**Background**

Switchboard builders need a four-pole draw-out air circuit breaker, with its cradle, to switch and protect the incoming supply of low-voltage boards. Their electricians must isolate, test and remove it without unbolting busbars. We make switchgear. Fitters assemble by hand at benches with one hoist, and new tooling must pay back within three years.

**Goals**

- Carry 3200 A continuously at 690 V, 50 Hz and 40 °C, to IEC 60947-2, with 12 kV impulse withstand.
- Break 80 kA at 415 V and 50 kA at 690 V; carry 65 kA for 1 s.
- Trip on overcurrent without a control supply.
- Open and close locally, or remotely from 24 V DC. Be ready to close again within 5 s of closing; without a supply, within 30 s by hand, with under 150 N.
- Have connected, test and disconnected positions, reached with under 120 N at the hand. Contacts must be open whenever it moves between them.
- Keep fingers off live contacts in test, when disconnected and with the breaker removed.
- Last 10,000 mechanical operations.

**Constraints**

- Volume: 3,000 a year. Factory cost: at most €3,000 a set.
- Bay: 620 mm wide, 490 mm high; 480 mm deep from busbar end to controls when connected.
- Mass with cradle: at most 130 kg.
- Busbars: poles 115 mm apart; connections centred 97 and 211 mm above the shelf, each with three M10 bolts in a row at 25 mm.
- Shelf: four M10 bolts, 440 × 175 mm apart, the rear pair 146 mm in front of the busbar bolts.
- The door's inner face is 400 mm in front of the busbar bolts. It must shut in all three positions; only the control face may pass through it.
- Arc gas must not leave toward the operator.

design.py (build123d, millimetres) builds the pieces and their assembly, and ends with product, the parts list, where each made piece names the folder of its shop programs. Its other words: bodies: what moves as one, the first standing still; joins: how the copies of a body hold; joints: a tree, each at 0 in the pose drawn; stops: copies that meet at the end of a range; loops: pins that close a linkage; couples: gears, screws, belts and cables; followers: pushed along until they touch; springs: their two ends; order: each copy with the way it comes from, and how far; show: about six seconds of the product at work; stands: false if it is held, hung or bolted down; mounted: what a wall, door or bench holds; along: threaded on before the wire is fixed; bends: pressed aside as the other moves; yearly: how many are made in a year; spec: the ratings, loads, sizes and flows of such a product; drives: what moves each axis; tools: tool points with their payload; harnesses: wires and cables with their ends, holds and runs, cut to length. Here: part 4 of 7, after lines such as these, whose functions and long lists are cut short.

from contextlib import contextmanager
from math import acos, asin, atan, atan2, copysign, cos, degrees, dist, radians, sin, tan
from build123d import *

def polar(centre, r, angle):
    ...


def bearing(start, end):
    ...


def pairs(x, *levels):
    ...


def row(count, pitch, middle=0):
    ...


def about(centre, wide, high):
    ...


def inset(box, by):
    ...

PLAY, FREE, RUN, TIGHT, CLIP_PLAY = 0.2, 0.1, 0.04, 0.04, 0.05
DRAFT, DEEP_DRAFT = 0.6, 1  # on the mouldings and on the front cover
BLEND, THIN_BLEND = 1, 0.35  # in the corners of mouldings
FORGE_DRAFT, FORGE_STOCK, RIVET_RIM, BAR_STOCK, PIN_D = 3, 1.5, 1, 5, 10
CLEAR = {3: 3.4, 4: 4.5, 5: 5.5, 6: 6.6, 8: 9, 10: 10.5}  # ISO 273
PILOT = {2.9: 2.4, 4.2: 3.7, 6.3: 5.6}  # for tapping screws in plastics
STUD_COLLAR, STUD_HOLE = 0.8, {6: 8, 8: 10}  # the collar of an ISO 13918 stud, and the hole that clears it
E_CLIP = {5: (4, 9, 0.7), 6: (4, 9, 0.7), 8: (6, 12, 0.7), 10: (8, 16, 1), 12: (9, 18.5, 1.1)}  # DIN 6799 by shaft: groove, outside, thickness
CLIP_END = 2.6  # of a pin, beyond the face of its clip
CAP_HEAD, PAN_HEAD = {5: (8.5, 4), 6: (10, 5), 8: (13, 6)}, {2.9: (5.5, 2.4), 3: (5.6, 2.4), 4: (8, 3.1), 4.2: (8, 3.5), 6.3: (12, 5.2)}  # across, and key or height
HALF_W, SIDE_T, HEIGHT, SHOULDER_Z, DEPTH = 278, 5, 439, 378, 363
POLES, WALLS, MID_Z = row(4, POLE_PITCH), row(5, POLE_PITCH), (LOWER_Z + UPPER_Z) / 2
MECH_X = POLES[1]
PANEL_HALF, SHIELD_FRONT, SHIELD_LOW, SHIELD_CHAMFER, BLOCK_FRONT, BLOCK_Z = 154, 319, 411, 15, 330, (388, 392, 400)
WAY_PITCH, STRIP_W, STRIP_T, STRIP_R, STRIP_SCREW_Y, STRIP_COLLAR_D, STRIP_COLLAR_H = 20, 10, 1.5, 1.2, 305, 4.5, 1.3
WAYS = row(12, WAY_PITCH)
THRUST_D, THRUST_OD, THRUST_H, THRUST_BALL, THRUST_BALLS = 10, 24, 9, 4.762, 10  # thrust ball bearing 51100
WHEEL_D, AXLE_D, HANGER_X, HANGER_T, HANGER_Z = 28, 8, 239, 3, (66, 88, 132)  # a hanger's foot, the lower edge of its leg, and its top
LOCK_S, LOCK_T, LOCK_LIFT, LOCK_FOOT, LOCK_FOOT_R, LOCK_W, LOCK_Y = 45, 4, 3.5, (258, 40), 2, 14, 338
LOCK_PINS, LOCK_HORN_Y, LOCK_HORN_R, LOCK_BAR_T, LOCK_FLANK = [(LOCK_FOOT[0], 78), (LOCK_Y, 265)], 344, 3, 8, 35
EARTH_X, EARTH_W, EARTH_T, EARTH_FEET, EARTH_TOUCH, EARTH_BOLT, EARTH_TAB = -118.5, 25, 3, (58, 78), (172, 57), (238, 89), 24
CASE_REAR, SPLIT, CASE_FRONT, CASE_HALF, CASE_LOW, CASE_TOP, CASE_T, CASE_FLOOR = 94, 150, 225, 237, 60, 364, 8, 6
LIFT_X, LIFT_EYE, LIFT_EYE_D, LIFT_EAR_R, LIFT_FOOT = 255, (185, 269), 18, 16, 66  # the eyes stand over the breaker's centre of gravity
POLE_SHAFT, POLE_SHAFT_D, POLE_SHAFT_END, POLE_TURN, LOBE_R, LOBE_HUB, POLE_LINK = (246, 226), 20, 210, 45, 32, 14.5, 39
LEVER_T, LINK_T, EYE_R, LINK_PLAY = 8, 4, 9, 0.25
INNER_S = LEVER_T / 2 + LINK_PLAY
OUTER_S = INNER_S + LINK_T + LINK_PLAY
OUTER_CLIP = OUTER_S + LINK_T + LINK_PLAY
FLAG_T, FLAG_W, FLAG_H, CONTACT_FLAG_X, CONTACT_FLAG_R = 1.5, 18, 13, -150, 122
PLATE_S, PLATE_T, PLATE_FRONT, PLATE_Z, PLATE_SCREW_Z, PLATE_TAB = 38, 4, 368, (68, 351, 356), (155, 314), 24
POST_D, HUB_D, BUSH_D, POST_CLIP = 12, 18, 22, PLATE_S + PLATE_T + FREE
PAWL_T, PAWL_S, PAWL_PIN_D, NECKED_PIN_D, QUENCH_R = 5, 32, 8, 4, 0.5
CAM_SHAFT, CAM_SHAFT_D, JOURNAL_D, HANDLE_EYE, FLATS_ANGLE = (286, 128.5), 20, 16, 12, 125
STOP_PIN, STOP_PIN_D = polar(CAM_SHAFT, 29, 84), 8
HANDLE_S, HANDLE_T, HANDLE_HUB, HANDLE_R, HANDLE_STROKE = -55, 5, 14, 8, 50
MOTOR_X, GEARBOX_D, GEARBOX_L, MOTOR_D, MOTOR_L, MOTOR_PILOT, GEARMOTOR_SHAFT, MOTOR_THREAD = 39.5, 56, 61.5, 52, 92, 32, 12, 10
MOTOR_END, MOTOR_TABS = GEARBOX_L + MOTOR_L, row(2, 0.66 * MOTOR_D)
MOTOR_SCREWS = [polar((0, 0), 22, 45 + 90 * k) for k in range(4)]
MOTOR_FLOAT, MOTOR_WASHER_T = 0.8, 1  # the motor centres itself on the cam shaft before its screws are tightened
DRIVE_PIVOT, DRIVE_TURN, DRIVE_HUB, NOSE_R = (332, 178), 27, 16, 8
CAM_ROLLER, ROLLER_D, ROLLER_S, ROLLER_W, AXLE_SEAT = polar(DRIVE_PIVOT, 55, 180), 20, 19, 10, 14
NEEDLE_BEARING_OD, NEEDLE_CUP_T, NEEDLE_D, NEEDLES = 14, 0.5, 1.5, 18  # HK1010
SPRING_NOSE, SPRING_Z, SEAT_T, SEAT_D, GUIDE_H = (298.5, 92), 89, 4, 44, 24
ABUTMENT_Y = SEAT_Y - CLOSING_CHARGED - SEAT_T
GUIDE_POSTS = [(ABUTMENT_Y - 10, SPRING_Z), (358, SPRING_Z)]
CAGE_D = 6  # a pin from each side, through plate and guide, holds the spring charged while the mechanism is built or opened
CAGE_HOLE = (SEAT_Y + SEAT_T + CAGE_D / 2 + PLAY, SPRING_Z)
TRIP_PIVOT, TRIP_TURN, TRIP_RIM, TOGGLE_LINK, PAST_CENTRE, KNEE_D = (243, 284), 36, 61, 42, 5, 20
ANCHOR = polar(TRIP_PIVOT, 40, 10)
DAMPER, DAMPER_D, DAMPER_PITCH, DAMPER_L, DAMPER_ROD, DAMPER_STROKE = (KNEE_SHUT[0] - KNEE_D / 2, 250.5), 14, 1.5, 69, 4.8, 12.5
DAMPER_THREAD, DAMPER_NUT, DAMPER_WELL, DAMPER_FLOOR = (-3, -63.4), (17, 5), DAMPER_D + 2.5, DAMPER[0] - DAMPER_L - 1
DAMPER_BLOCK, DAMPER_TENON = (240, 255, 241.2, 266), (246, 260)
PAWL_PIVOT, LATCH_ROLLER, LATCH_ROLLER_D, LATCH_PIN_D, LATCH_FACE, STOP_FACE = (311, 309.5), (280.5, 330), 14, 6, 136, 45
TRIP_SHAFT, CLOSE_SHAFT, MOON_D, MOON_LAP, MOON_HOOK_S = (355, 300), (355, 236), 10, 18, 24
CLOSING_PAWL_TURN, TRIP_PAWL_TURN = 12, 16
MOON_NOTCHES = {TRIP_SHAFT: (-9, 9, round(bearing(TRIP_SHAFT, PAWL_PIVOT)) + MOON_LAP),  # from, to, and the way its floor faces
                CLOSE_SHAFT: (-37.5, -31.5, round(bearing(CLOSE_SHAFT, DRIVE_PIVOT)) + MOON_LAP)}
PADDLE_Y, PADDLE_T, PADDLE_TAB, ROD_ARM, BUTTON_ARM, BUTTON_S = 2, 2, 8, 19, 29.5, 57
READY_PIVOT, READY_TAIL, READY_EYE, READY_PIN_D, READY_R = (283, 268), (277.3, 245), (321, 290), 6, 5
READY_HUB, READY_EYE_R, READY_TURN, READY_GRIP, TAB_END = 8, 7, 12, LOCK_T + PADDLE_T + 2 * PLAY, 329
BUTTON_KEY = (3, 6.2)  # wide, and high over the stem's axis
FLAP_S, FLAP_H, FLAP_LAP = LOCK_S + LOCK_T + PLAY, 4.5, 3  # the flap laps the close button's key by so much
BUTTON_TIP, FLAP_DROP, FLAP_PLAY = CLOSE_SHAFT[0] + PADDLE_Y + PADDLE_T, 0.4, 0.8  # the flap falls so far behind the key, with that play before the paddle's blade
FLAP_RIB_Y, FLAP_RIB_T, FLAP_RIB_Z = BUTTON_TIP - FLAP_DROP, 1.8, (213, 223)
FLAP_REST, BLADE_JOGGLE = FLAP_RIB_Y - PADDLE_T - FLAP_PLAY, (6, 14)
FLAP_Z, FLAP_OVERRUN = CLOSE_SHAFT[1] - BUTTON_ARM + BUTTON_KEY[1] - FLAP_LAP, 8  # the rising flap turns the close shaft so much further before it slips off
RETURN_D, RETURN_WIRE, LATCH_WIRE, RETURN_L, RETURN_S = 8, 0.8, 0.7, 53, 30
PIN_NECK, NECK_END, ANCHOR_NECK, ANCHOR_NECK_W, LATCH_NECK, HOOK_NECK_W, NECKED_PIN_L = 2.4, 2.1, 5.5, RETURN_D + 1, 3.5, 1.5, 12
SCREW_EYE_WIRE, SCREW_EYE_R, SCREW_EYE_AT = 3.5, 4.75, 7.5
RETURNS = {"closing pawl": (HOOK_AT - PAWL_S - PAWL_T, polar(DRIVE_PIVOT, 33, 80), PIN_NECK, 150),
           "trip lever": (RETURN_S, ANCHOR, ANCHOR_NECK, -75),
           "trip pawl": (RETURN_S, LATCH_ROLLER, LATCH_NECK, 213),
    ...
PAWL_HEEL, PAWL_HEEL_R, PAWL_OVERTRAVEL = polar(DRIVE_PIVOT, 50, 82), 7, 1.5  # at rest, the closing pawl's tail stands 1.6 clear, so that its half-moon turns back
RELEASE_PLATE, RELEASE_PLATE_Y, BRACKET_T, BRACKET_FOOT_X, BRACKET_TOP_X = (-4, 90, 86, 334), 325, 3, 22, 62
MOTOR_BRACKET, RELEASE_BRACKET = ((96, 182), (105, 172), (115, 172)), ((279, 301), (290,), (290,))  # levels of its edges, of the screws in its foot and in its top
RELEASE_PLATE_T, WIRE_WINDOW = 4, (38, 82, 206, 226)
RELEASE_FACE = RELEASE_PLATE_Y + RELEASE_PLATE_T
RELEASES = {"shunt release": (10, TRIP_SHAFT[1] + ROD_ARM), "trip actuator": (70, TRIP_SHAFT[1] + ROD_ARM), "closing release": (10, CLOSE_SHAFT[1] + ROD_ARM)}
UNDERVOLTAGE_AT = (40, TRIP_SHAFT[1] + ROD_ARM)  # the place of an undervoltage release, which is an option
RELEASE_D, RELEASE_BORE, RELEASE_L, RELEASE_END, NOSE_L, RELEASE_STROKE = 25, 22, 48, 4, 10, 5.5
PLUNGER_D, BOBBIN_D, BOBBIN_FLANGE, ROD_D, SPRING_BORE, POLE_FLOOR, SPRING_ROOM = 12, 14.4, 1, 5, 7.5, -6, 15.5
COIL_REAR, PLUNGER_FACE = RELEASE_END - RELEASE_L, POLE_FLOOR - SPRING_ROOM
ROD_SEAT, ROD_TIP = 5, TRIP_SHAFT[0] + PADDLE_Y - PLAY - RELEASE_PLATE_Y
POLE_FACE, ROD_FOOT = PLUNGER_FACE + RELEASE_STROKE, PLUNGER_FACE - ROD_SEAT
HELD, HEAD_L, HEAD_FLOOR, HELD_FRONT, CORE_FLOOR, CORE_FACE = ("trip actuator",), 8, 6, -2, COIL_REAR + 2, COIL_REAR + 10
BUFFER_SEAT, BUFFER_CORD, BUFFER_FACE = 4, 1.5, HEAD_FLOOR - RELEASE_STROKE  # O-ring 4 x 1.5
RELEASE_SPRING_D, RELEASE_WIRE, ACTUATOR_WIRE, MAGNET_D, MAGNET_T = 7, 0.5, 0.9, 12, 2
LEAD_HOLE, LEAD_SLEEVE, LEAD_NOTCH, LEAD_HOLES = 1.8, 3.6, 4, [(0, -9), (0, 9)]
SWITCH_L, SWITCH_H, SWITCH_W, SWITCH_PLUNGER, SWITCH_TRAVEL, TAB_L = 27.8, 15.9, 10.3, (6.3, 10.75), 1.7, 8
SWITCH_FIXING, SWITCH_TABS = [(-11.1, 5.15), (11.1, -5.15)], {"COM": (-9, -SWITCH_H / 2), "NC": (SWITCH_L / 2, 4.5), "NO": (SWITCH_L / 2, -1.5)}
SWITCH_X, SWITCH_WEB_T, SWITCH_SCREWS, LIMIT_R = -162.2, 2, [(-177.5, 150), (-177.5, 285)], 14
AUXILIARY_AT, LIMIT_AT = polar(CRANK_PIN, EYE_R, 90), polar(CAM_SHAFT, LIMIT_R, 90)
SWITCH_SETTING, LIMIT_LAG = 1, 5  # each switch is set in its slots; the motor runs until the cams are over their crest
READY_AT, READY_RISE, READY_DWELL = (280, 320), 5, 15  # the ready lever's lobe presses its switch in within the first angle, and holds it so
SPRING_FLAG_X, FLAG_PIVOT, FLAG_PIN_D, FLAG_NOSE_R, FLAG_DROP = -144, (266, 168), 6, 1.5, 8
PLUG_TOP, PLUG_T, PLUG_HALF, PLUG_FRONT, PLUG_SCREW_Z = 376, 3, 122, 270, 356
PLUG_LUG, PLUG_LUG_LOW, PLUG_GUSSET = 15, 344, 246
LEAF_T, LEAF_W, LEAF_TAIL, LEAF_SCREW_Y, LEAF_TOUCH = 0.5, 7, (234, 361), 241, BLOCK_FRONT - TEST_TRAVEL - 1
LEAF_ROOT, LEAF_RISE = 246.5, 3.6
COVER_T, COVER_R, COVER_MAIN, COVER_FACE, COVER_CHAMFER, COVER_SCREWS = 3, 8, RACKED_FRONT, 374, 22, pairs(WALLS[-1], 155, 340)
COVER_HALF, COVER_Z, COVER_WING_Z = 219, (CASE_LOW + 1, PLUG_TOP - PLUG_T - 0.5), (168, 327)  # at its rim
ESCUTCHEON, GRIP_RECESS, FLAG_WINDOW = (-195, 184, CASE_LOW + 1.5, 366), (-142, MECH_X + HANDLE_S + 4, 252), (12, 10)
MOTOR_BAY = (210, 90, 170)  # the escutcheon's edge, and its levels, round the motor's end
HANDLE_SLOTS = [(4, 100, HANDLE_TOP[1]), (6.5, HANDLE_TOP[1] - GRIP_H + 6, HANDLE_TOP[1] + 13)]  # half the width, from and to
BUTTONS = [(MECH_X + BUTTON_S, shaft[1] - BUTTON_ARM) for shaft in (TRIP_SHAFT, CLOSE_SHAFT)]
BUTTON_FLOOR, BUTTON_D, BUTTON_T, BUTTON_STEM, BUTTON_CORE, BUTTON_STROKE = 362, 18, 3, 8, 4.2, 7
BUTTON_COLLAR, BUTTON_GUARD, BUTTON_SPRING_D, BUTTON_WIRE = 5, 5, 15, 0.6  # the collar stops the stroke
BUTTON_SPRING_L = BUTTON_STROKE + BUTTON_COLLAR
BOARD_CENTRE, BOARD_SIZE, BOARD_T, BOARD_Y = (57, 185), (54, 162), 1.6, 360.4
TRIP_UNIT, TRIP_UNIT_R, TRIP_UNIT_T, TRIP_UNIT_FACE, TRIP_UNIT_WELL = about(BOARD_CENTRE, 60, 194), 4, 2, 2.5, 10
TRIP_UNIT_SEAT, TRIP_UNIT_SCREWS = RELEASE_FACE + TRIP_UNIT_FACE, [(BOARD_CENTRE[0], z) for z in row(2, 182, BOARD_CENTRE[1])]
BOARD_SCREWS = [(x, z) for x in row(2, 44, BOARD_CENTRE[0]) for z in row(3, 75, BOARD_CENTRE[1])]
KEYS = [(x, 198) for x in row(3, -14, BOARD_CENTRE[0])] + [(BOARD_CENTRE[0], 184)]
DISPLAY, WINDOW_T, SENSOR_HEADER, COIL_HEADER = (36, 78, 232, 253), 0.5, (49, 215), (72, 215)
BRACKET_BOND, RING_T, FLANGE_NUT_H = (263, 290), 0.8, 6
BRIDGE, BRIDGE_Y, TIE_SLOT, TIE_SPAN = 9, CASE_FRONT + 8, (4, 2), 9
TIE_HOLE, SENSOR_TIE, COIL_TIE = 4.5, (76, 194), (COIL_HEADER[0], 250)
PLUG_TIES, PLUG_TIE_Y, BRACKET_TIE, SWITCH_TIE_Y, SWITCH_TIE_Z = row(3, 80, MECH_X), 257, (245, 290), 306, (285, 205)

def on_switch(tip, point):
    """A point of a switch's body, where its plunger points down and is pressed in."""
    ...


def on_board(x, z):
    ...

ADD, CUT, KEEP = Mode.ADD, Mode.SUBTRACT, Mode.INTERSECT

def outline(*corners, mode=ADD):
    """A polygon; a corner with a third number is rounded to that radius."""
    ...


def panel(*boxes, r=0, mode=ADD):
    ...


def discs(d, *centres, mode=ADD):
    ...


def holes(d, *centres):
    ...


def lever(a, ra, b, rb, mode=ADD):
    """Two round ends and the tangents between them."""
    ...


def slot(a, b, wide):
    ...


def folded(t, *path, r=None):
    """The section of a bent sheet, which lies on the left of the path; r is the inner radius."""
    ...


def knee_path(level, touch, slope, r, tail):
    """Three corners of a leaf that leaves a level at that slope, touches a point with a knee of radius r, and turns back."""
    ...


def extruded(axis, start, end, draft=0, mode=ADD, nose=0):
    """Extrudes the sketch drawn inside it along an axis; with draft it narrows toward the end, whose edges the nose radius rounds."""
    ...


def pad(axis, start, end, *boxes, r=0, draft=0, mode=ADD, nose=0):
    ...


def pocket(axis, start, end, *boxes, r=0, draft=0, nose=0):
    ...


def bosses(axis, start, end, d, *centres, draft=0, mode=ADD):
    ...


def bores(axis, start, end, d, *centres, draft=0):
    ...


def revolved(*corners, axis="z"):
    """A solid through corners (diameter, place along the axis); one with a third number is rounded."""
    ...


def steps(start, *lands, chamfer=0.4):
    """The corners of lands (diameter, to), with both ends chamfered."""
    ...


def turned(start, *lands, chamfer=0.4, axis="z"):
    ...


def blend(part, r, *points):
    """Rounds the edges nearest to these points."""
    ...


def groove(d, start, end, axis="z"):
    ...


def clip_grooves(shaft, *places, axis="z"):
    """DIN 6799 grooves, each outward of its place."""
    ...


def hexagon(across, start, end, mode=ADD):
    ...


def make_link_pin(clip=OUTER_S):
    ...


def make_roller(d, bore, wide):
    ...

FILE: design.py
def make_flag_pin():
    shoulder = SPRING_FLAG_X - SWITCH_X - SWITCH_WEB_T - FREE
    with BuildPart() as pin:
        revolved((FLAG_PIN_D, -SWITCH_WEB_T), *steps(-SWITCH_WEB_T, (FLAG_PIN_D, 0), (11, shoulder), (FLAG_PIN_D, shoulder + FLAG_T + CLIP_END))[2:])
        clip_grooves(FLAG_PIN_D, shoulder + FLAG_T + PLAY)
    return pin.part


def make_spring_guide():
    """A tie through the closing spring; the abutment bears on the shoulders of its head."""
    (rear, z), (front, _) = GUIDE_POSTS
    with BuildPart() as guide:
        with extruded("x", 0, LINK_T):
            panel((rear, front + 11, z - GUIDE_H / 2, z + GUIDE_H / 2), r=6)
            outline((rear - 15, z - 17, 12), (ABUTMENT_Y, z - 17, 1), (ABUTMENT_Y, z + 17, 1), (rear - 15, z + 17, 12))
            holes(HUB_D, GUIDE_POSTS[0])
            holes(POST_D, GUIDE_POSTS[1])
            holes(CAGE_D + PLAY, CAGE_HOLE)
    return guide.part


def spring_washer(window, r=0):
    with BuildPart() as washer:
        with extruded("z", 0, SEAT_T):
            Circle(SEAT_D / 2)
            panel(*[about(at, *window) for at in pairs(INNER_S + LINK_T / 2, 0)], r=r, mode=CUT)
    return washer.part


def make_spring_abutment():
    return spring_washer((LINK_T - TIGHT, GUIDE_H - TIGHT))


def make_spring_seat():
    return spring_washer((LINK_T + PLAY, GUIDE_H + 3 * PLAY), QUENCH_R)


def make_toggle_link(far_eye):
    with BuildPart() as link:
        with extruded("x", 0, LINK_T):
            lever((0, 0), EYE_R, (TOGGLE_LINK, 0), EYE_R)
            holes(PIN_D, (0, 0))
            holes(far_eye, (TOGGLE_LINK, 0))
    return link.part


def make_upper_link():
    return make_toggle_link(PIN_D - RUN - TIGHT)


def make_lower_link():
    return make_toggle_link(PIN_D)


def make_toggle_pin():
    return make_link_pin(OUTER_CLIP)


def make_knee_roller():
    return make_roller(KNEE_D, PIN_D, LEVER_T)


def make_damper_block():
    """Its tenons stand in the mechanism's plates; the damper is screwed in until the toggle stands 5 degrees past centre, and locked."""
    rear, front, low, top = DAMPER_BLOCK
    with BuildPart() as block:
        with extruded("y", rear, front):
            panel((FREE - PLATE_S, PLATE_S - FREE, low, top), (-PLATE_S - PLATE_T, PLATE_S + PLATE_T, *DAMPER_TENON))
            holes(DAMPER_D, (0, DAMPER[1]))
    return block.part


# ---- Mechanism: latches
def latch_tail(pivot, r, shaft, turn):
    """A pawl's tail, which rests on the half-moon 0.8 from the edge of its notch.

    Its end is an arc about the pivot over the pawl's whole turn: the half-moon's edge rides on it, and turns back only when the pawl is home.
    """
    back = bearing(shaft, pivot)
    tip = polar(shaft, MOON_D / 2, back - 90 + MOON_LAP / 2)
    reach, end = dist(pivot, tip), bearing(pivot, tip) + turn
    outline(polar(tip, -1, back + 5), polar(pivot, reach + 1, end - 2), (*polar(pivot, reach - 1.5, end + 2.5), 2),
            polar(pivot, r - 1, back - 90), polar(pivot, r - 3, back + 90), (*polar(tip, 9, back + 5), 5))
    discs(2 * reach, pivot, mode=KEEP)


def make_closing_pawl():
    touch = polar(STOP_PIN, STOP_PIN_D / 2 + TIGHT / 2, STOP_FACE)
    with BuildPart() as pawl:
        with extruded("x", 0, PAWL_T):
            latch_tail(DRIVE_PIVOT, 10, CLOSE_SHAFT, CLOSING_PAWL_TURN)
            lever(DRIVE_PIVOT, 12, PAWL_HEEL, PAWL_HEEL_R)
            outline((*polar(touch, 4.5, STOP_FACE - 90), 1), polar(DRIVE_PIVOT, 11, -80), polar(DRIVE_PIVOT, 11, 115), (*polar(touch, 8, STOP_FACE + 90), 2))
            holes(POST_D, DRIVE_PIVOT)
            holes(NECKED_PIN_D, RETURNS["closing pawl"][1])
    return pawl.part


def make_trip_lever():
    """Carries the toggle's anchor. The latch roller stands against its shoulder, and rides on its rim once tripped."""
    touch = polar(LATCH_ROLLER, -LATCH_ROLLER_D / 2, LATCH_FACE)
    with BuildPart() as plate:
        with extruded("x", -LEVER_T / 2, LEVER_T / 2):
            outline(polar(TRIP_PIVOT, 13, 135), (*polar(touch, 12, LATCH_FACE + 90), 5), polar(touch, 30, LATCH_FACE - 90), polar(TRIP_PIVOT, 90, 6), polar(ANCHOR, 9, -80), TRIP_PIVOT)
            discs(2 * TRIP_RIM, TRIP_PIVOT, mode=KEEP)
            lever(TRIP_PIVOT, 15, ANCHOR, 11)
            holes(HUB_D, TRIP_PIVOT)
            holes(PIN_D, ANCHOR)
    return plate.part


def make_anchor_pin():
    with BuildPart() as pin:
        turned(-PLATE_S - PLATE_T, (PIN_D - RUN, PLATE_S + PLATE_T))
        clip_grooves(PIN_D, OUTER_S, -OUTER_S)
        groove(ANCHOR_NECK, RETURN_S - ANCHOR_NECK_W / 2, RETURN_S + ANCHOR_NECK_W / 2)
    return pin.part


def make_trip_pawl():
    with BuildPart() as pawl:
        with extruded("x", 0, LINK_T):
            latch_tail(PAWL_PIVOT, 14, TRIP_SHAFT, TRIP_PAWL_TURN)
            lever(PAWL_PIVOT, 14, LATCH_ROLLER, 7.5)
            holes(HUB_D, PAWL_PIVOT)
            holes(LATCH_PIN_D, LATCH_ROLLER)
    return pawl.part


def make_latch_pin():
    with BuildPart() as pin:
        turned(-RETURN_S - 3, (LATCH_PIN_D + TIGHT / 2, RETURN_S + 3))
        groove(LATCH_NECK, RETURN_S - HOOK_NECK_W / 2, RETURN_S + HOOK_NECK_W / 2)
    return pin.part


def make_latch_roller():
    return make_roller(LATCH_ROLLER_D, LATCH_PIN_D + TIGHT / 2 + RUN, LEVER_T)


def paddle_screws(centre):
    """One above the button, one under the last release."""
    return [(BUTTON_S, 0), (max(x for x, z in RELEASES.values() if z == centre[1] + ROD_ARM) - MECH_X, 0)]


def make_half_moon(centre):
    (start, end, angle), last = MOON_NOTCHES[centre], paddle_screws(centre)[1][0] + 6
    with BuildPart() as shaft:
        turned(-POST_CLIP - CLIP_END, (MOON_D - RUN, last), axis="x")
        clip_grooves(MOON_D, POST_CLIP, -POST_CLIP, axis="x")
        with extruded("x", start, end, mode=CUT):
            with Locations(polar((0, 0), MOON_D, angle)):
                Rectangle(2 * MOON_D, 2 * MOON_D, rotation=angle)
        pocket("x", LOCK_S - 1, last, (PADDLE_Y, MOON_D, -MOON_D, MOON_D))
        bores("y", -MOON_D, MOON_D, 3, *paddle_screws(centre))
        bores("z", -MOON_D, MOON_D, 4, (MOON_HOOK_S, 0))
    return shaft.part


def paddle_plate(centre, *lower):
    """The strip on the shaft's flat and the blade that the releases push, with these corners along its lower edge."""
    last = paddle_screws(centre)[1][0] + 6
    with extruded("y", PADDLE_Y, PADDLE_Y + PADDLE_T):
        outline((LOCK_S, -5, 1), *lower, (last, -5), (last, ROD_ARM + 3.5, 2), (BUTTON_S + 5, ROD_ARM + 3.5, 2), (BUTTON_S + 5, 5, 1), (LOCK_S, 5))
        holes(CLEAR[3], *paddle_screws(centre))


def make_trip_paddle():
    """The button pushes its lower blade; the interlock rod lifts its tab, and the tab the ready lever."""
    with BuildPart() as paddle:
        paddle_plate(TRIP_SHAFT, (BUTTON_S - 5, -5, 1), (BUTTON_S - 5, -BUTTON_ARM - 5, 2), (BUTTON_S + 5, -BUTTON_ARM - 5, 2), (BUTTON_S + 5, -5, 1))
        with extruded("x", LOCK_S, LOCK_S + 7):
            folded(PADDLE_T, (TAB_END - TRIP_SHAFT[0], PADDLE_TAB), (PADDLE_Y, PADDLE_TAB), (PADDLE_Y, 0))
    return paddle.part


def make_close_paddle():
    """Its lower blade stands beside the button, which reaches it only through the close link's flap; it is joggled back, so that the flap rises and falls free."""
    face, blade, (root, knee) = PADDLE_Y + PADDLE_T, FLAP_REST - CLOSE_SHAFT[0], BLADE_JOGGLE
    with BuildPart() as paddle:
        paddle_plate(CLOSE_SHAFT)
        with extruded("x", BUTTON_S + 6, paddle_screws(CLOSE_SHAFT)[1][0] + 6):
            folded(PADDLE_T, (blade, -BUTTON_ARM), (blade, -knee), (face, -root), (face, -4))
    return paddle.part


def make_ready_lever():
    """Lifts the close link and opens the closing release's circuit while the trip shaft is turned or the poles are closed, and falls back by its weight."""
    low, nose = TRIP_SHAFT[1] + PADDLE_TAB + PADDLE_T, LOCK_Y + 9
    elbow, reach, way = (READY_EYE[0], low + READY_R), dist(READY_PIVOT, READY_AT) - PLAY, bearing(READY_PIVOT, READY_AT)
    crown = reach + PLAY + SWITCH_TRAVEL
    toe, crest = polar(READY_PIVOT, reach, way - 0.5), polar(READY_PIVOT, crown, way - READY_RISE - 0.5)
    with BuildPart() as plate:
        with extruded("x", 0, LOCK_T):
            outline(polar(READY_PIVOT, 5, way + 90), polar(toe, -3, bearing(toe, crest)), polar(crest, 3, bearing(toe, crest)), polar(READY_PIVOT, crown + 2, way - READY_DWELL), polar(READY_PIVOT, 5, way - 90))
            discs(2 * crown, READY_PIVOT, mode=KEEP)
            lever(READY_PIVOT, READY_HUB, READY_TAIL, READY_R)
            lever(READY_PIVOT, READY_HUB, READY_EYE, READY_EYE_R)
            lever(READY_EYE, READY_EYE_R, elbow, READY_R)
            lever(elbow, READY_R, (nose, elbow[1]), READY_R)
            holes(READY_PIN_D + PLAY, READY_PIVOT, READY_EYE)
    return plate.part


def make_close_link():
    """Lifted, its flap lets the close button pass; it then lies on the button until that is let go, so a held button closes only once."""
    (y, z), face, half = READY_EYE, FLAP_REST + CLIP_PLAY + PADDLE_T, 6
    with BuildPart() as link:
        with extruded("x", FLAP_S, FLAP_S + PADDLE_T):
            outline((y - half, z), (y - half, FLAP_Z, 8), (face - 12, FLAP_Z), (face - 12, FLAP_Z + FLAP_H), (y + half, FLAP_Z + 2 * half, 4), (y + half, z))
            discs(2 * half, READY_EYE)
            holes(READY_PIN_D + PLAY, READY_EYE)
        with extruded("z", FLAP_Z, FLAP_Z + FLAP_H):
            folded(PADDLE_T, (BUTTON_S + 12, face), (FLAP_S, face), (FLAP_S, face - 12))
    return link.part


def make_interlock_rod():
    """Between the positions it holds the trip shaft turned, so that the breaker opens and can't close. Its lower guide stands right over its foot."""
    y, (foot, z), half = LOCK_Y, LOCK_FOOT, LOCK_W / 2
    horn, tip, low = TRIP_SHAFT[1] + PADDLE_TAB - PLAY - LOCK_HORN_R, z - LOCK_FOOT_R / sin(radians(30)), PLATE_Z[0] + 3
    shoulder, top = tip + half / tan(radians(30)), horn - 16
    with BuildPart() as rod:
        with extruded("x", 0, LOCK_T):
            outline((foot, tip, LOCK_FOOT_R), (foot + half, shoulder, 5), (foot + half, low, 4), (y + half, low, 8), (y + half, top), (y - half, top),
                    (y - half, low + LOCK_W, 4), (foot - half, low + LOCK_W, 6), (foot - half, shoulder, 5))
            lever((y, top), half, (LOCK_HORN_Y, horn), LOCK_HORN_R)
            for pin in LOCK_PINS:
                slot(polar(pin, LOCK_LIFT + 0.5, -90), polar(pin, FREE, -90), 6 + PLAY)
    return rod.part


def make_interlock_pin():
    collar = LOCK_S - PLATE_S - PLATE_T - FREE
    with BuildPart() as pin:
        revolved((6 + TIGHT, -PLATE_T), *steps(-PLATE_T, (6 + TIGHT, 0), (11, collar), (6, collar + LOCK_T + CLIP_END))[2:])
        clip_grooves(6, collar + LOCK_T + PLAY)
    return pin.part


# ---- Motor and releases
def z_bracket(edges, foot_screws, top_screws):
    top = RELEASE_PLATE_Y - BRACKET_T
    with extruded("z", *edges):
        folded(BRACKET_T, (BRACKET_FOOT_X - 9, CASE_FRONT), (MOTOR_X, CASE_FRONT), (MOTOR_X, top), (BRACKET_TOP_X + 9, top))
    bores("y", CASE_FRONT, CASE_FRONT + BRACKET_T, CLEAR[6], *[(BRACKET_FOOT_X, z) for z in foot_screws])
    bores("y", top, RELEASE_PLATE_Y, CLEAR[5], *[(BRACKET_TOP_X, z) for z in top_screws])


def motor_screws():
    return [(CAM_SHAFT[0] + u, CAM_SHAFT[1] + v) for u, v in MOTOR_SCREWS]


def make_motor_bracket():
    with BuildPart() as bracket:
        z_bracket(*MOTOR_BRACKET)
        bores("x", MOTOR_X - BRACKET_T, MOTOR_X, MOTOR_PILOT + 2 * MOTOR_FLOAT, CAM_SHAFT)
        bores("x", MOTOR_X - BRACKET_T, MOTOR_X, 5 + 2 * MOTOR_FLOAT, *motor_screws())
    return bracket.part


def make_release_bracket():
    with BuildPart() as bracket:
        z_bracket(*RELEASE_BRACKET)
        bores("x", MOTOR_X - BRACKET_T, MOTOR_X, CLEAR[4], BRACKET_BOND)
        bores("x", MOTOR_X - BRACKET_T, MOTOR_X, TIE_HOLE, *[(y, BRACKET_TIE[1]) for y in row(2, TIE_SPAN, BRACKET_TIE[0])])  # for a cable tie
    return bracket.part


def make_release_plate():
    with BuildPart() as plate:
        with extruded("y", RELEASE_PLATE_Y, RELEASE_FACE):
            panel(RELEASE_PLATE, r=4)
            panel(WIRE_WINDOW, r=4, mode=CUT)
            holes(CLEAR[10], *RELEASES.values(), UNDERVOLTAGE_AT)
            holes(CLEAR[5], *[(BRACKET_TOP_X, z) for z in MOTOR_BRACKET[2] + RELEASE_BRACKET[2]])
            holes(4, *TRIP_UNIT_SCREWS)
            holes(TIE_HOLE, *[polar(centre, side * TIE_SPAN / 2, angle) for centre, angle in ((SENSOR_TIE, 90), (COIL_TIE, 0)) for side in (-1, 1)])
    return plate.part


def make_release_case():
    with BuildPart() as case:
        turned(-RELEASE_L, (RELEASE_D, 0), chamfer=0.3)
        bores("z", -RELEASE_L, 0, RELEASE_BORE)
    return case.part


def make_release_pole():
    with BuildPart() as pole:
        turned(POLE_FACE, (PLUNGER_D, -RELEASE_END), (RELEASE_BORE + TIGHT, 0), (10, NOSE_L))
        bores("z", POLE_FACE, POLE_FLOOR, SPRING_BORE)
        bores("z", POLE_FLOOR, NOSE_L, ROD_D + FREE)
    return pole.part


def make_release_head():
    """Passes the flux sideways into a held plunger, so that its only working gap is at the core."""
    with BuildPart() as head:
        turned(-RELEASE_END, (RELEASE_BORE + TIGHT, 0), (RELEASE_D, HEAD_L), (10, HEAD_L + NOSE_L))
        bores("z", -RELEASE_END, HEAD_FLOOR, PLUNGER_D + PLAY)
        bores("z", HEAD_FLOOR, HEAD_L + NOSE_L, ROD_D + FREE)
    return head.part


def make_release_core():
    with BuildPart() as core:
        turned(COIL_REAR, (PLUNGER_D, CORE_FACE))
        bores("z", CORE_FACE, CORE_FLOOR, SPRING_BORE)
    return core.part


def make_release_lid(bore=0, depth=RELEASE_END):
    with BuildPart() as lid:
        turned(-RELEASE_L, (RELEASE_BORE + TIGHT, COIL_REAR), chamfer=0.3)
        with extruded("z", -RELEASE_L, COIL_REAR, mode=CUT):
            for u, v in LEAD_HOLES:
                lever((u, v), LEAD_NOTCH / 2, (u, 2 * v), LEAD_NOTCH / 2)
        if bore:
            bores("z", COIL_REAR, COIL_REAR - depth, bore)
    return lid.part


def make_release_ring():
    return make_release_lid(PLUNGER_D + PLAY)


def make_actuator_lid():
    return make_release_lid(MAGNET_D + FREE, MAGNET_T)


def make_release_bobbin():
    """Two sleeves on its rear flange carry the leads through the lid."""
    rim, rear, front, mouth = RELEASE_BORE - PLAY, COIL_REAR + BOBBIN_FLANGE, -RELEASE_END - BOBBIN_FLANGE, -RELEASE_L - 1
    with BuildPart() as bobbin:
        revolved((rim, COIL_REAR), (rim, rear), (BOBBIN_D, rear, THIN_BLEND), (BOBBIN_D, front, THIN_BLEND), (rim, front), (rim, -RELEASE_END))
        for end in (COIL_REAR, -RELEASE_END):
            bores("z", end, -RELEASE_L / 2, PLUNGER_D + 0.6, draft=DRAFT)
        bosses("z", COIL_REAR, mouth, LEAD_SLEEVE, *LEAD_HOLES, draft=DRAFT)
        bores("z", mouth, rear, LEAD_HOLE, *LEAD_HOLES, draft=DRAFT)
    return bobbin.part

def make_release_winding():
    with BuildPart() as winding:
        with extruded("z", COIL_REAR + BOBBIN_FLANGE, -RELEASE_END - BOBBIN_FLANGE):
            Circle(RELEASE_BORE / 2 - PLAY)
            Circle(BOBBIN_D / 2, mode=CUT)
        fillet(winding.edges().filter_by(GeomType.CIRCLE).group_by(SortBy.RADIUS)[0], THIN_BLEND)
    return winding.part


def make_release_plunger():
    with BuildPart() as plunger:
        turned(-RELEASE_L - RELEASE_STROKE, (PLUNGER_D, PLUNGER_FACE))
        bores("z", PLUNGER_FACE, ROD_FOOT, ROD_D)
    return plunger.part


def make_held_plunger():
    with BuildPart() as plunger:
        turned(CORE_FACE, (PLUNGER_D, HELD_FRONT))
        bores("z", HELD_FRONT, HELD_FRONT - ROD_SEAT, ROD_D)
        bores("z", CORE_FACE, CORE_FLOOR + SPRING_ROOM, SPRING_BORE)
    return plunger.part


def make_push_rod():
    with BuildPart() as rod:
        turned(ROD_FOOT, (ROD_D + 2 * TIGHT, PLUNGER_FACE), (ROD_D, ROD_TIP), chamfer=0.8)
        clip_grooves(ROD_D, NOSE_L)
    return rod.part


def make_striker():
    with BuildPart() as rod:
        turned(HELD_FRONT - ROD_SEAT, (ROD_D + 2 * TIGHT, HELD_FRONT), (ROD_D, HEAD_L + ROD_TIP), chamfer=0.8)
        groove(BUFFER_SEAT, BUFFER_FACE - BUFFER_CORD, BUFFER_FACE)
    return rod.part


# ---- Controls and covers
def make_switch_bracket():
    (x, low), (_, high), web = *SWITCH_SCREWS, SWITCH_X + SWITCH_WEB_T
    rear, throat, front = CASE_FRONT + 10, POLE_SHAFT[0] + POLE_SHAFT_D / 2 + 1, SWITCH_TIE_Y + 3
    with BuildPart() as bracket:
        with extruded("x", SWITCH_X, web):
            outline((rear, low - 12), (front, low - 12, 3), (front, high + 12, 3), (rear, high + 12), (rear, high - 12), (throat - 7, high - 12, 3),
                    (throat - 7, POLE_SHAFT[1] + 15, 3), (throat, POLE_SHAFT[1] + 8, 3), (throat, low + 12, 3), (rear, low + 12))
            for screw in [on_switch(tip, hole) for tip in (AUXILIARY_AT, LIMIT_AT) for hole in SWITCH_FIXING]:
                slot(polar(screw, SWITCH_SETTING, -90), polar(screw, SWITCH_SETTING, 90), 3 + PLAY)
            holes(TIE_HOLE, *[(SWITCH_TIE_Y - TIE_SPAN / 2, z) for z in SWITCH_TIE_Z])  # for cable ties
            holes(FLAG_PIN_D + FREE, FLAG_PIVOT)
        for z in (low, high):
            with extruded("z", z - 12, z + 12):
                folded(SWITCH_WEB_T, (x - 10, CASE_FRONT), (web, CASE_FRONT), (web, rear))
        bores("y", CASE_FRONT, rear, CLEAR[6], *SWITCH_SCREWS)
    return bracket.part


def trip_unit_wells(grow):
    """Notches in the ends of the case, down to its screws."""
    return [inset(about((x, z + copysign(5, z - BOARD_CENTRE[1])), TRIP_UNIT_WELL, TRIP_UNIT_WELL + 10), -grow) for x, z in TRIP_UNIT_SCREWS]


def trip_unit_room():
    rear, face = RELEASE_FACE, COVER_FACE - TRIP_UNIT_FACE
    with BuildPart() as room:
        pad("y", rear, face, inset(TRIP_UNIT, TRIP_UNIT_T), r=TRIP_UNIT_R - TRIP_UNIT_T, draft=DRAFT)
        pocket("y", face, rear, *trip_unit_wells(TRIP_UNIT_T), r=5, draft=DRAFT)
        blend(room, 1.5 * BLEND, *[(x, (rear + face) / 2, z) for x in trip_unit_wells(TRIP_UNIT_T)[0][:2] for z in inset(TRIP_UNIT, TRIP_UNIT_T)[2:]])
        fillet(room.edges().group_by(Axis.Y)[-1], BLEND)
    return room.part


def make_trip_unit_case():
    rear, face = RELEASE_FACE, COVER_FACE - TRIP_UNIT_FACE
    with BuildPart() as case:
        pad("y", rear, COVER_FACE, TRIP_UNIT, r=TRIP_UNIT_R, draft=DRAFT, nose=BLEND)
        add(trip_unit_room(), mode=CUT)
        pocket("y", COVER_FACE, TRIP_UNIT_SEAT, *trip_unit_wells(0), r=3, draft=DRAFT)
        bores("y", TRIP_UNIT_SEAT, rear, CLEAR[4], *TRIP_UNIT_SCREWS)
        bosses("y", face, BOARD_Y + BOARD_T, 6.2, *BOARD_SCREWS, draft=DRAFT)
        bores("y", BOARD_Y + BOARD_T, face, PILOT[2.9], *BOARD_SCREWS, draft=DRAFT)
        bores("y", COVER_FACE, face, 4.5, *KEYS)
        pocket("y", COVER_FACE, face, DISPLAY, r=1)
        pocket("y", COVER_FACE, COVER_FACE - WINDOW_T, inset(DISPLAY, -3 - FREE), r=2)
    return case.part


def make_trip_unit_window():
    with BuildPart() as window:
        pad("y", COVER_FACE - WINDOW_T, COVER_FACE, inset(DISPLAY, -3), r=2)
    return window.part


def make_trip_board():
    with BuildPart() as board:
        with extruded("z", 0, BOARD_T):
            RectangleRounded(*BOARD_SIZE, 2)
            holes(3.2, *[on_board(*screw) for screw in BOARD_SCREWS])
    return board.part


def make_plug_block():
    floor, ways = PLUG_TOP - PLUG_T, [MECH_X + s for s in WAYS]
    screws = [(x, LEAF_SCREW_Y) for x in ways]
    with BuildPart() as block:
        pad("z", floor, PLUG_TOP, (MECH_X - PLUG_HALF, MECH_X + PLUG_HALF, CASE_FRONT, PLUG_FRONT), draft=DRAFT)
        pad("z", PLUG_TOP, PLUG_TOP + 4, *[(x - 1, x + 1, CASE_FRONT + 2, PLUG_FRONT - 2) for x in row(len(WAYS) + 1, WAY_PITCH, MECH_X)], draft=DRAFT)
        pad("z", floor, PLUG_LUG_LOW, *[(x + side * (PLUG_LUG / 2 - PLUG_T), x + side * PLUG_LUG / 2, CASE_FRONT - 1, PLUG_GUSSET) for x, side in zip(WALLS[1:3], (-1, 1))], draft=DRAFT)
        with extruded("x", -HALF_W, HALF_W, mode=CUT):  # leaves a gusset for each lug
            outline((CASE_FRONT + PLUG_T + 1, PLUG_LUG_LOW), (PLUG_GUSSET, PLUG_LUG_LOW), (PLUG_GUSSET, floor - 2))
        pad("z", floor, PLUG_LUG_LOW, *[(*row(2, PLUG_LUG, x), CASE_FRONT - 1, CASE_FRONT + PLUG_T + 0.15) for x in WALLS[1:3]], draft=DRAFT)
        pocket("y", SPLIT, CASE_FRONT, (-HALF_W, HALF_W, 0, HEIGHT))
        bores("y", CASE_FRONT, CASE_FRONT + PLUG_T + 0.5, CLEAR[4] + FREE, *[(x, PLUG_SCREW_Z) for x in WALLS[1:3]], draft=DRAFT)
        bosses("z", floor, floor - 6, 6, *screws, draft=DRAFT)
        bores("z", PLUG_TOP, floor - 6, PILOT[2.9] + FREE, *screws, draft=DRAFT)
        pocket("z", PLUG_TOP, floor, *[about((x, LEAF_TAIL[0] + 0.5), LEAF_W + 0.3, 2.4) for x in ways], draft=DRAFT)
        pocket("z", PLUG_TOP + 4, floor, *[about((x, y), *TIE_SLOT) for x in PLUG_TIES for y in row(2, TIE_SPAN, PLUG_TIE_Y)], draft=DRAFT)
    return block.part


def make_contact_leaf():
    """Its long arm is pressed down by 4, with 2.3 N. Its tail goes down through the plug block, and takes the wire."""
    (y, low), top, r = LEAF_TAIL, PLUG_TOP + LEAF_T, 1
    hump = knee_path(top + LEAF_RISE, (LEAF_TOUCH, BLOCK_Z[0] - STRIP_T), 45, r + LEAF_T, 5)
    with BuildPart() as leaf:
        with extruded("x", -LEAF_W / 2, LEAF_W / 2):
            folded(LEAF_T, *hump[::-1], (LEAF_ROOT, top), (y - LEAF_T, top), (y - LEAF_T, low), r=r)
        bores("z", PLUG_TOP, top, 3.1, (0, LEAF_SCREW_Y))
    return leaf.part


def make_button():
    """The key on its stem pushes the close link's flap, or carries it over the clip."""
    tip, head, (wide, reach) = BUTTON_TIP, BUTTON_FLOOR + COVER_T + BUTTON_SPRING_L, BUTTON_KEY
    (d, _, t), stop, collar = E_CLIP[BUTTON_STEM], head - BUTTON_COLLAR, BUTTON_STEM + 3
    with BuildPart() as button:
        revolved((BUTTON_STEM - 1, tip), (BUTTON_STEM, tip + 0.5), (BUTTON_STEM, stop), (collar, stop), (collar, head - FREE / 2), (BUTTON_D, head + FREE / 2),
                 (BUTTON_D, head + BUTTON_T - 0.4, BLEND), (2, head + BUTTON_T))
        pad("y", 0, -reach, (-wide / 2, wide / 2, tip, head + 1), draft=DRAFT)
        groove(d, BUTTON_FLOOR - t - CLIP_PLAY, BUTTON_FLOOR)
        pocket("y", -reach, -d / 2, (-wide, wide, BUTTON_FLOOR - t - PLAY, BUTTON_FLOOR + FREE), draft=DEEP_DRAFT)
        bores("z", tip, head + 0.5, BUTTON_CORE, draft=DRAFT)
    return button.part


def cover_form(wall):
    """The outside, or with a wall the room inside. The escutcheon stands through the switchboard's door, and is cut back to let fingers behind the grip."""
    (low, top), (left, right, foot, head), (x0, x1, z), r = COVER_Z, ESCUTCHEON, GRIP_RECESS, COVER_R
    side = [(COVER_HALF, low, r), (COVER_HALF, COVER_WING_Z[0], 2), *[(CASE_HALF, level, r) for level in COVER_WING_Z], (COVER_HALF, COVER_WING_Z[1], 2), (COVER_HALF, top, r)]
    bay = [(right, MOTOR_BAY[1], 2), *[(MOTOR_BAY[0], level, r) for level in MOTOR_BAY[1:]], (right, MOTOR_BAY[2], 2)]
    escutcheon = [(left, foot, r), (right, foot, r), *bay, (right, head, r), (x1, head, r), (x1, z, 2), (x0, z, 2), (x0, head, r), (left, head, r)]
    with BuildPart() as form:
        for face, corners in ((COVER_MAIN, side + [(-u, *rest) for u, *rest in side[::-1]]), (COVER_FACE, escutcheon)):
            with extruded("y", CASE_FRONT, face - wall, DEEP_DRAFT, nose=COVER_T + BLEND - wall):
                outline(*corners)
                if wall:
                    offset(amount=-wall)
        with extruded("x", -HALF_W, HALF_W, mode=CUT):
            with Locations(polar((COVER_FACE - COVER_CHAMFER / 2, CASE_TOP - COVER_CHAMFER / 2), -wall, 45)):
                Rectangle(COVER_CHAMFER, 2 * COVER_CHAMFER, rotation=45, align=(Align.MIN, Align.CENTER))
        if wall:
            bores("y", COVER_FACE - wall, BUTTON_FLOOR, BUTTON_D + 1 + 2 * wall, *BUTTONS, draft=DRAFT)
            pocket("y", COVER_FACE - wall, FLAP_RIB_Y, (*row(2, FLAP_RIB_T, BUTTONS[1][0]), *FLAP_RIB_Z), draft=DRAFT)  # a rib strips the close link's flap off the returning button
    return form.part


def cover_notches():
    """In the rim: under the control plug, and for the interlock rod, the earth strap and the lifting eyes."""
    with BuildPart() as notches:
        pad("y", CASE_FRONT, PLUG_FRONT - 2, about((MECH_X, PLUG_TOP - PLUG_T), 2 * PLUG_HALF - 4, 16), draft=DRAFT)
        pad("y", CASE_FRONT, LOCK_FOOT[0] + LOCK_W, about((MECH_X + LOCK_S + LOCK_T / 2, CASE_LOW), LOCK_T + 3, 20), draft=DRAFT)
        pad("y", CASE_FRONT, EARTH_BOLT[0] + EARTH_TAB / 2 + 1, about((MECH_X - PLATE_S - PLATE_T - EARTH_T / 2, CASE_LOW), EARTH_T + 4, 20), draft=DRAFT)
        pad("y", CASE_FRONT, CASE_FRONT + HANGER_T + FLANGE_NUT_H + 1, *[about(at, 10, LIFT_FOOT + 2) for at in pairs(CASE_HALF, LIFT_EYE[1])], draft=DRAFT)
    return notches.part


def make_front_cover():
    handle, behind = MECH_X + HANDLE_S, COVER_MAIN - COVER_T
    with BuildPart() as cover:
        add(cover_form(0))
        pad("y", CASE_FRONT, CASE_FRONT + COVER_T, *[about((x - copysign(3, x), z), 20, 18) for x, z in COVER_SCREWS], r=1, draft=DRAFT)
        add([cover_form(COVER_T), cover_notches()], mode=CUT)
        bores("y", CASE_FRONT + COVER_T, CASE_FRONT, CLEAR[4] + FREE, *COVER_SCREWS, draft=DRAFT)
        bosses("y", COVER_FACE, COVER_FACE + BUTTON_GUARD, BUTTON_D + 5, *BUTTONS, draft=DRAFT)  # guard the buttons against a knock
        bores("y", COVER_FACE + BUTTON_GUARD, BUTTON_FLOOR + COVER_T, BUTTON_D + 1, *BUTTONS, draft=DRAFT)
        bores("y", BUTTON_FLOOR + COVER_T, BUTTON_FLOOR, BUTTON_STEM + 0.3, *BUTTONS, draft=DRAFT)
        pocket("y", BUTTON_FLOOR + COVER_T, BUTTON_FLOOR, *[inset(about((x, z + BUTTON_KEY[1] / 2), *BUTTON_KEY), -PLAY) for x, z in BUTTONS], draft=DRAFT)
        pocket("y", COVER_FACE, COVER_FACE - COVER_T, inset(TRIP_UNIT, -0.3), r=TRIP_UNIT_R, draft=DRAFT)
        for x, side, z in ((SPRING_FLAG_X, 1, FLAG_PIVOT[1]), (CONTACT_FLAG_X, -1, POLE_SHAFT[1])):
            pocket("y", COVER_FACE, COVER_FACE - COVER_T, about((x + side * (FLAG_W / 2 + FLAG_T), z), *FLAG_WINDOW), r=2, draft=DRAFT)
        for half, low, top in HANDLE_SLOTS:  # the cover goes on over the handle
            pocket("y", COVER_FACE, behind, (handle - half, handle + half, low, top), r=2, draft=DEEP_DRAFT)
    return cover.part


# ---- Springs and standard parts
def make_ring(outside, inside, length):
    with BuildPart() as ring:
        with extruded("z", 0, length):
            Circle(outside / 2)
            Circle(inside / 2, mode=CUT)
    return ring.part


def make_compression_spring(d, wire, length):
    return make_ring(d, d - 2 * wire, length)


def make_tension_spring(d, wire, length):
    """The coils as a tube, and a hook at each end; the length is between the middles of the hooks' wire."""
    r = (d - wire) / 2
    with BuildPart() as hook:
        with BuildLine(Plane.XZ):
            Line((r, d + wire), (r, r))
            CenterArc((0, r), r, 0, -200)
        with BuildSketch(Plane((r, 0, d + wire))):
            Circle(wire / 2 - RUN / 2)
        sweep()
    with BuildPart() as spring:
        with Locations((0, 0, d)):
            add(make_compression_spring(d, wire, length - 2 * d))
        add([hook.part, Pos(0, 0, length) * Rot(180, 0, 0) * hook.part])
    return spring.part


def make_cap_screw(d, length):
    head, key = CAP_HEAD[d]
    with BuildPart() as screw:
        turned(-length, (d, 0), (head, d))
        hexagon(key, d / 2, d, CUT)
    return screw.part


def make_pan_screw(d, length):
    """A machine screw, or in the sizes of PILOT a pointed tapping screw."""
    head, high = PAN_HEAD[d]
    tip = [(0.2 * d, -length), (d, 0.8 * d - length)] if d in PILOT else [(0.76 * d, -length), (d, 0.12 * d - length)]
    with BuildPart() as screw:
        revolved(*tip, (d, 0), (head, 0), (head, high / 2), (0.62 * head, high))
        pocket("z", high / 2, high, about((0, 0), head / 2, d / 5), about((0, 0), d / 5, head / 2))
    return screw.part


def make_set_screw():
    with BuildPart() as screw:
        turned(-10, (6, 0), chamfer=0.6)
        hexagon(3, -3.9, 0, CUT)
    return screw.part


def make_weld_nut(d, across, high):
    with BuildPart() as nut:
        pad("z", 0, high, about((0, 0), across, across), r=0.5)
        bores("z", 0, high, d)
    return nut.part


def make_nut(d, across, high, flange=0):
    with BuildPart() as nut:
        hexagon(across, 0, high)
        if flange:
            bosses("z", 0, 1.2, flange)
        bores("z", 0, high, d)
    return nut.part


def make_weld_stud(d):
    with BuildPart() as stud:
        revolved((d + 1.5, 0), (d + 1.5, STUD_COLLAR), (d, STUD_COLLAR), (d, 15.5), (d - 1, 16))
    return stud.part


def make_e_clip(shaft):
    d, outside, t = E_CLIP[shaft]
    with BuildPart() as clip:
        with extruded("z", 0, t):
            Circle(outside / 2)
            Circle(d / 2, mode=CUT)
            panel((0, outside, -0.42 * d, 0.42 * d), mode=CUT)
    return clip.part


def make_pin(d, length, necked=False):
    with BuildPart() as pin:
        turned(0, (d, length))
        if necked:
            groove(PIN_NECK, length - NECK_END - HOOK_NECK_W / 2, length - NECK_END + HOOK_NECK_W / 2)
    return pin.part


def make_screw_eye():
    """M4 x 10, with an eye of 6."""
    with BuildPart() as eye:
        turned(-MOON_D, (4, 0))
        bosses("z", 0, SCREW_EYE_AT - SCREW_EYE_R, SCREW_EYE_WIRE - FREE)
        with Locations(Plane.XZ.shift_origin((0, 0, SCREW_EYE_AT))):
            Torus(SCREW_EYE_R, SCREW_EYE_WIRE / 2)
    return eye.part


def make_o_ring(inside, cord):
    with BuildPart() as ring:
        Torus((inside + cord) / 2, cord / 2)
    return ring.part


def make_gearbox():
    with BuildPart() as gearbox:
        turned(-GEARBOX_L, (GEARBOX_D, 0))
        for seam in (-MOTOR_THREAD - 1, 2 - GEARBOX_L):
            groove(GEARBOX_D - 0.8, seam, seam + 0.5)
        bosses("z", 0, 4, MOTOR_PILOT)
        bores("z", -MOTOR_THREAD, 4, GEARMOTOR_SHAFT + PLAY)
        bores("z", -MOTOR_THREAD, 0, 5, *MOTOR_SCREWS)
    return gearbox.part


def make_motor():
    with BuildPart() as motor:
        bosses("z", -MOTOR_END, -GEARBOX_L, MOTOR_D)
        fillet(motor.edges().group_by(Axis.Z)[0], 0.03 * MOTOR_D)
        bosses("z", 0.15 * MOTOR_L - MOTOR_END, 0.75 * MOTOR_L - MOTOR_END, MOTOR_D + 0.16)  # flux ring
        bosses("z", -MOTOR_END - 2, -MOTOR_END, 0.32 * MOTOR_D)
        pad("z", -MOTOR_END - 6, -MOTOR_END, *[about((u, 0), 0.5, 0.09 * MOTOR_D) for u in MOTOR_TABS])
    return motor.part


def make_motor_shaft():
    end, flat = 32, 25
    with BuildPart() as shaft:
        bosses("z", -MOTOR_THREAD, end, GEARMOTOR_SHAFT)
        chamfer(shaft.edges().group_by(Axis.Z)[-1], 0.4)
        pocket("z", end - flat, end, (GEARMOTOR_SHAFT / 2 - 1, GEARMOTOR_SHAFT, -GEARMOTOR_SHAFT, GEARMOTOR_SHAFT))
    return shaft.part


def make_needle_cup():
    with BuildPart() as cup:
        Cylinder(NEEDLE_BEARING_OD / 2, ROLLER_W)
        fillet(cup.edges().filter_by(GeomType.CIRCLE), 0.8 * NEEDLE_CUP_T)
        Cylinder(NEEDLE_BEARING_OD / 2 - NEEDLE_CUP_T, ROLLER_W - 2 * NEEDLE_CUP_T, mode=CUT)
        Cylinder(PIN_D / 2 + 0.2 * NEEDLE_D, ROLLER_W, mode=CUT)
    return Pos(0, 0, ROLLER_W / 2) * cup.part


def make_needles():
    middle, room = (PIN_D + NEEDLE_D) / 2, ROLLER_W - 2 * NEEDLE_CUP_T
    with BuildPart() as needles:
        Cylinder(middle + 0.25 * NEEDLE_D, room - 0.2)  # the cage
        Cylinder(middle - 0.2 * NEEDLE_D, room, mode=CUT)
        with PolarLocations(middle, NEEDLES):
            Cylinder(NEEDLE_D / 2 - 0.01, room - 0.4 * NEEDLE_D - 0.6)
    return Pos(0, 0, ROLLER_W / 2) * needles.part


def make_thrust_washer(bore, outside):
    with BuildPart() as washer:
        add(make_ring(outside, bore, (THRUST_H - 0.55 * THRUST_BALL) / 2))
        fillet(washer.edges().group_by(Axis.Z)[0], 0.3)
        with Locations((0, 0, THRUST_H / 2 + 0.02 * THRUST_BALL - RUN / 2)):
            Torus((THRUST_D + THRUST_OD) / 4, 0.52 * THRUST_BALL, mode=CUT)  # the groove that the balls run in
    return washer.part


def make_thrust_balls():
    middle = (THRUST_D + THRUST_OD) / 4
    with BuildPart() as balls:
        Cylinder(middle + 0.58 * THRUST_BALL, 0.35 * THRUST_BALL)  # the cage
        Cylinder(middle - 0.58 * THRUST_BALL, THRUST_H, mode=CUT)
        with PolarLocations(middle, THRUST_BALLS):
            Sphere(THRUST_BALL / 2)
    return Pos(0, 0, THRUST_H / 2) * balls.part


def make_damper_body():
    with BuildPart() as body:
        bosses("z", -DAMPER_L, 0, DAMPER_D - 2 * DAMPER_PITCH)
        bosses("z", *DAMPER_THREAD, DAMPER_D)
        pocket("z", -DAMPER_L, 4 - DAMPER_L, *[(-DAMPER_D, DAMPER_D, side * 5, side * DAMPER_D) for side in (-1, 1)])  # spanner flats
        bores("z", -2 * DAMPER_STROKE, 0, DAMPER_ROD + PLAY)
    return body.part


def make_damper_rod():
    with BuildPart() as rod:
        turned(-2 * DAMPER_ROD, (DAMPER_ROD, DAMPER_STROKE), chamfer=0.3)
    return rod.part


def make_switch_body():
    middle, ((u, v), *ends) = SWITCH_W / 2, SWITCH_TABS.values()
    with BuildPart() as body:
        with extruded("z", 0, SWITCH_W):
            RectangleRounded(SWITCH_L, SWITCH_H, 1)
            holes(3.1, *SWITCH_FIXING)
        pocket("z", SWITCH_W - 0.25, SWITCH_W, about((0, 0), 14, 8))
        bores("y", SWITCH_H / 2 - 6, SWITCH_H / 2, 3.4, (SWITCH_PLUNGER[0], middle))
        pad("z", middle - 2.4, middle + 2.4, about((u, v - TAB_L / 2), 0.5, TAB_L), *[about((x + TAB_L / 2, y), TAB_L, 0.5) for x, y in ends])
        bores("x", u - 1, u + 1, 1.6, (v - TAB_L + 3, middle))
        bores("y", -SWITCH_H, SWITCH_H, 1.6, (SWITCH_L / 2 + TAB_L - 3, middle))
    return body.part


def make_switch_plunger():
    u, tip = SWITCH_PLUNGER
    with BuildPart() as plunger:
        bosses("y", tip - 6, tip, 3.2, (u, SWITCH_W / 2))
        fillet(plunger.edges().group_by(Axis.Y)[-1], 1)
    return plunger.part
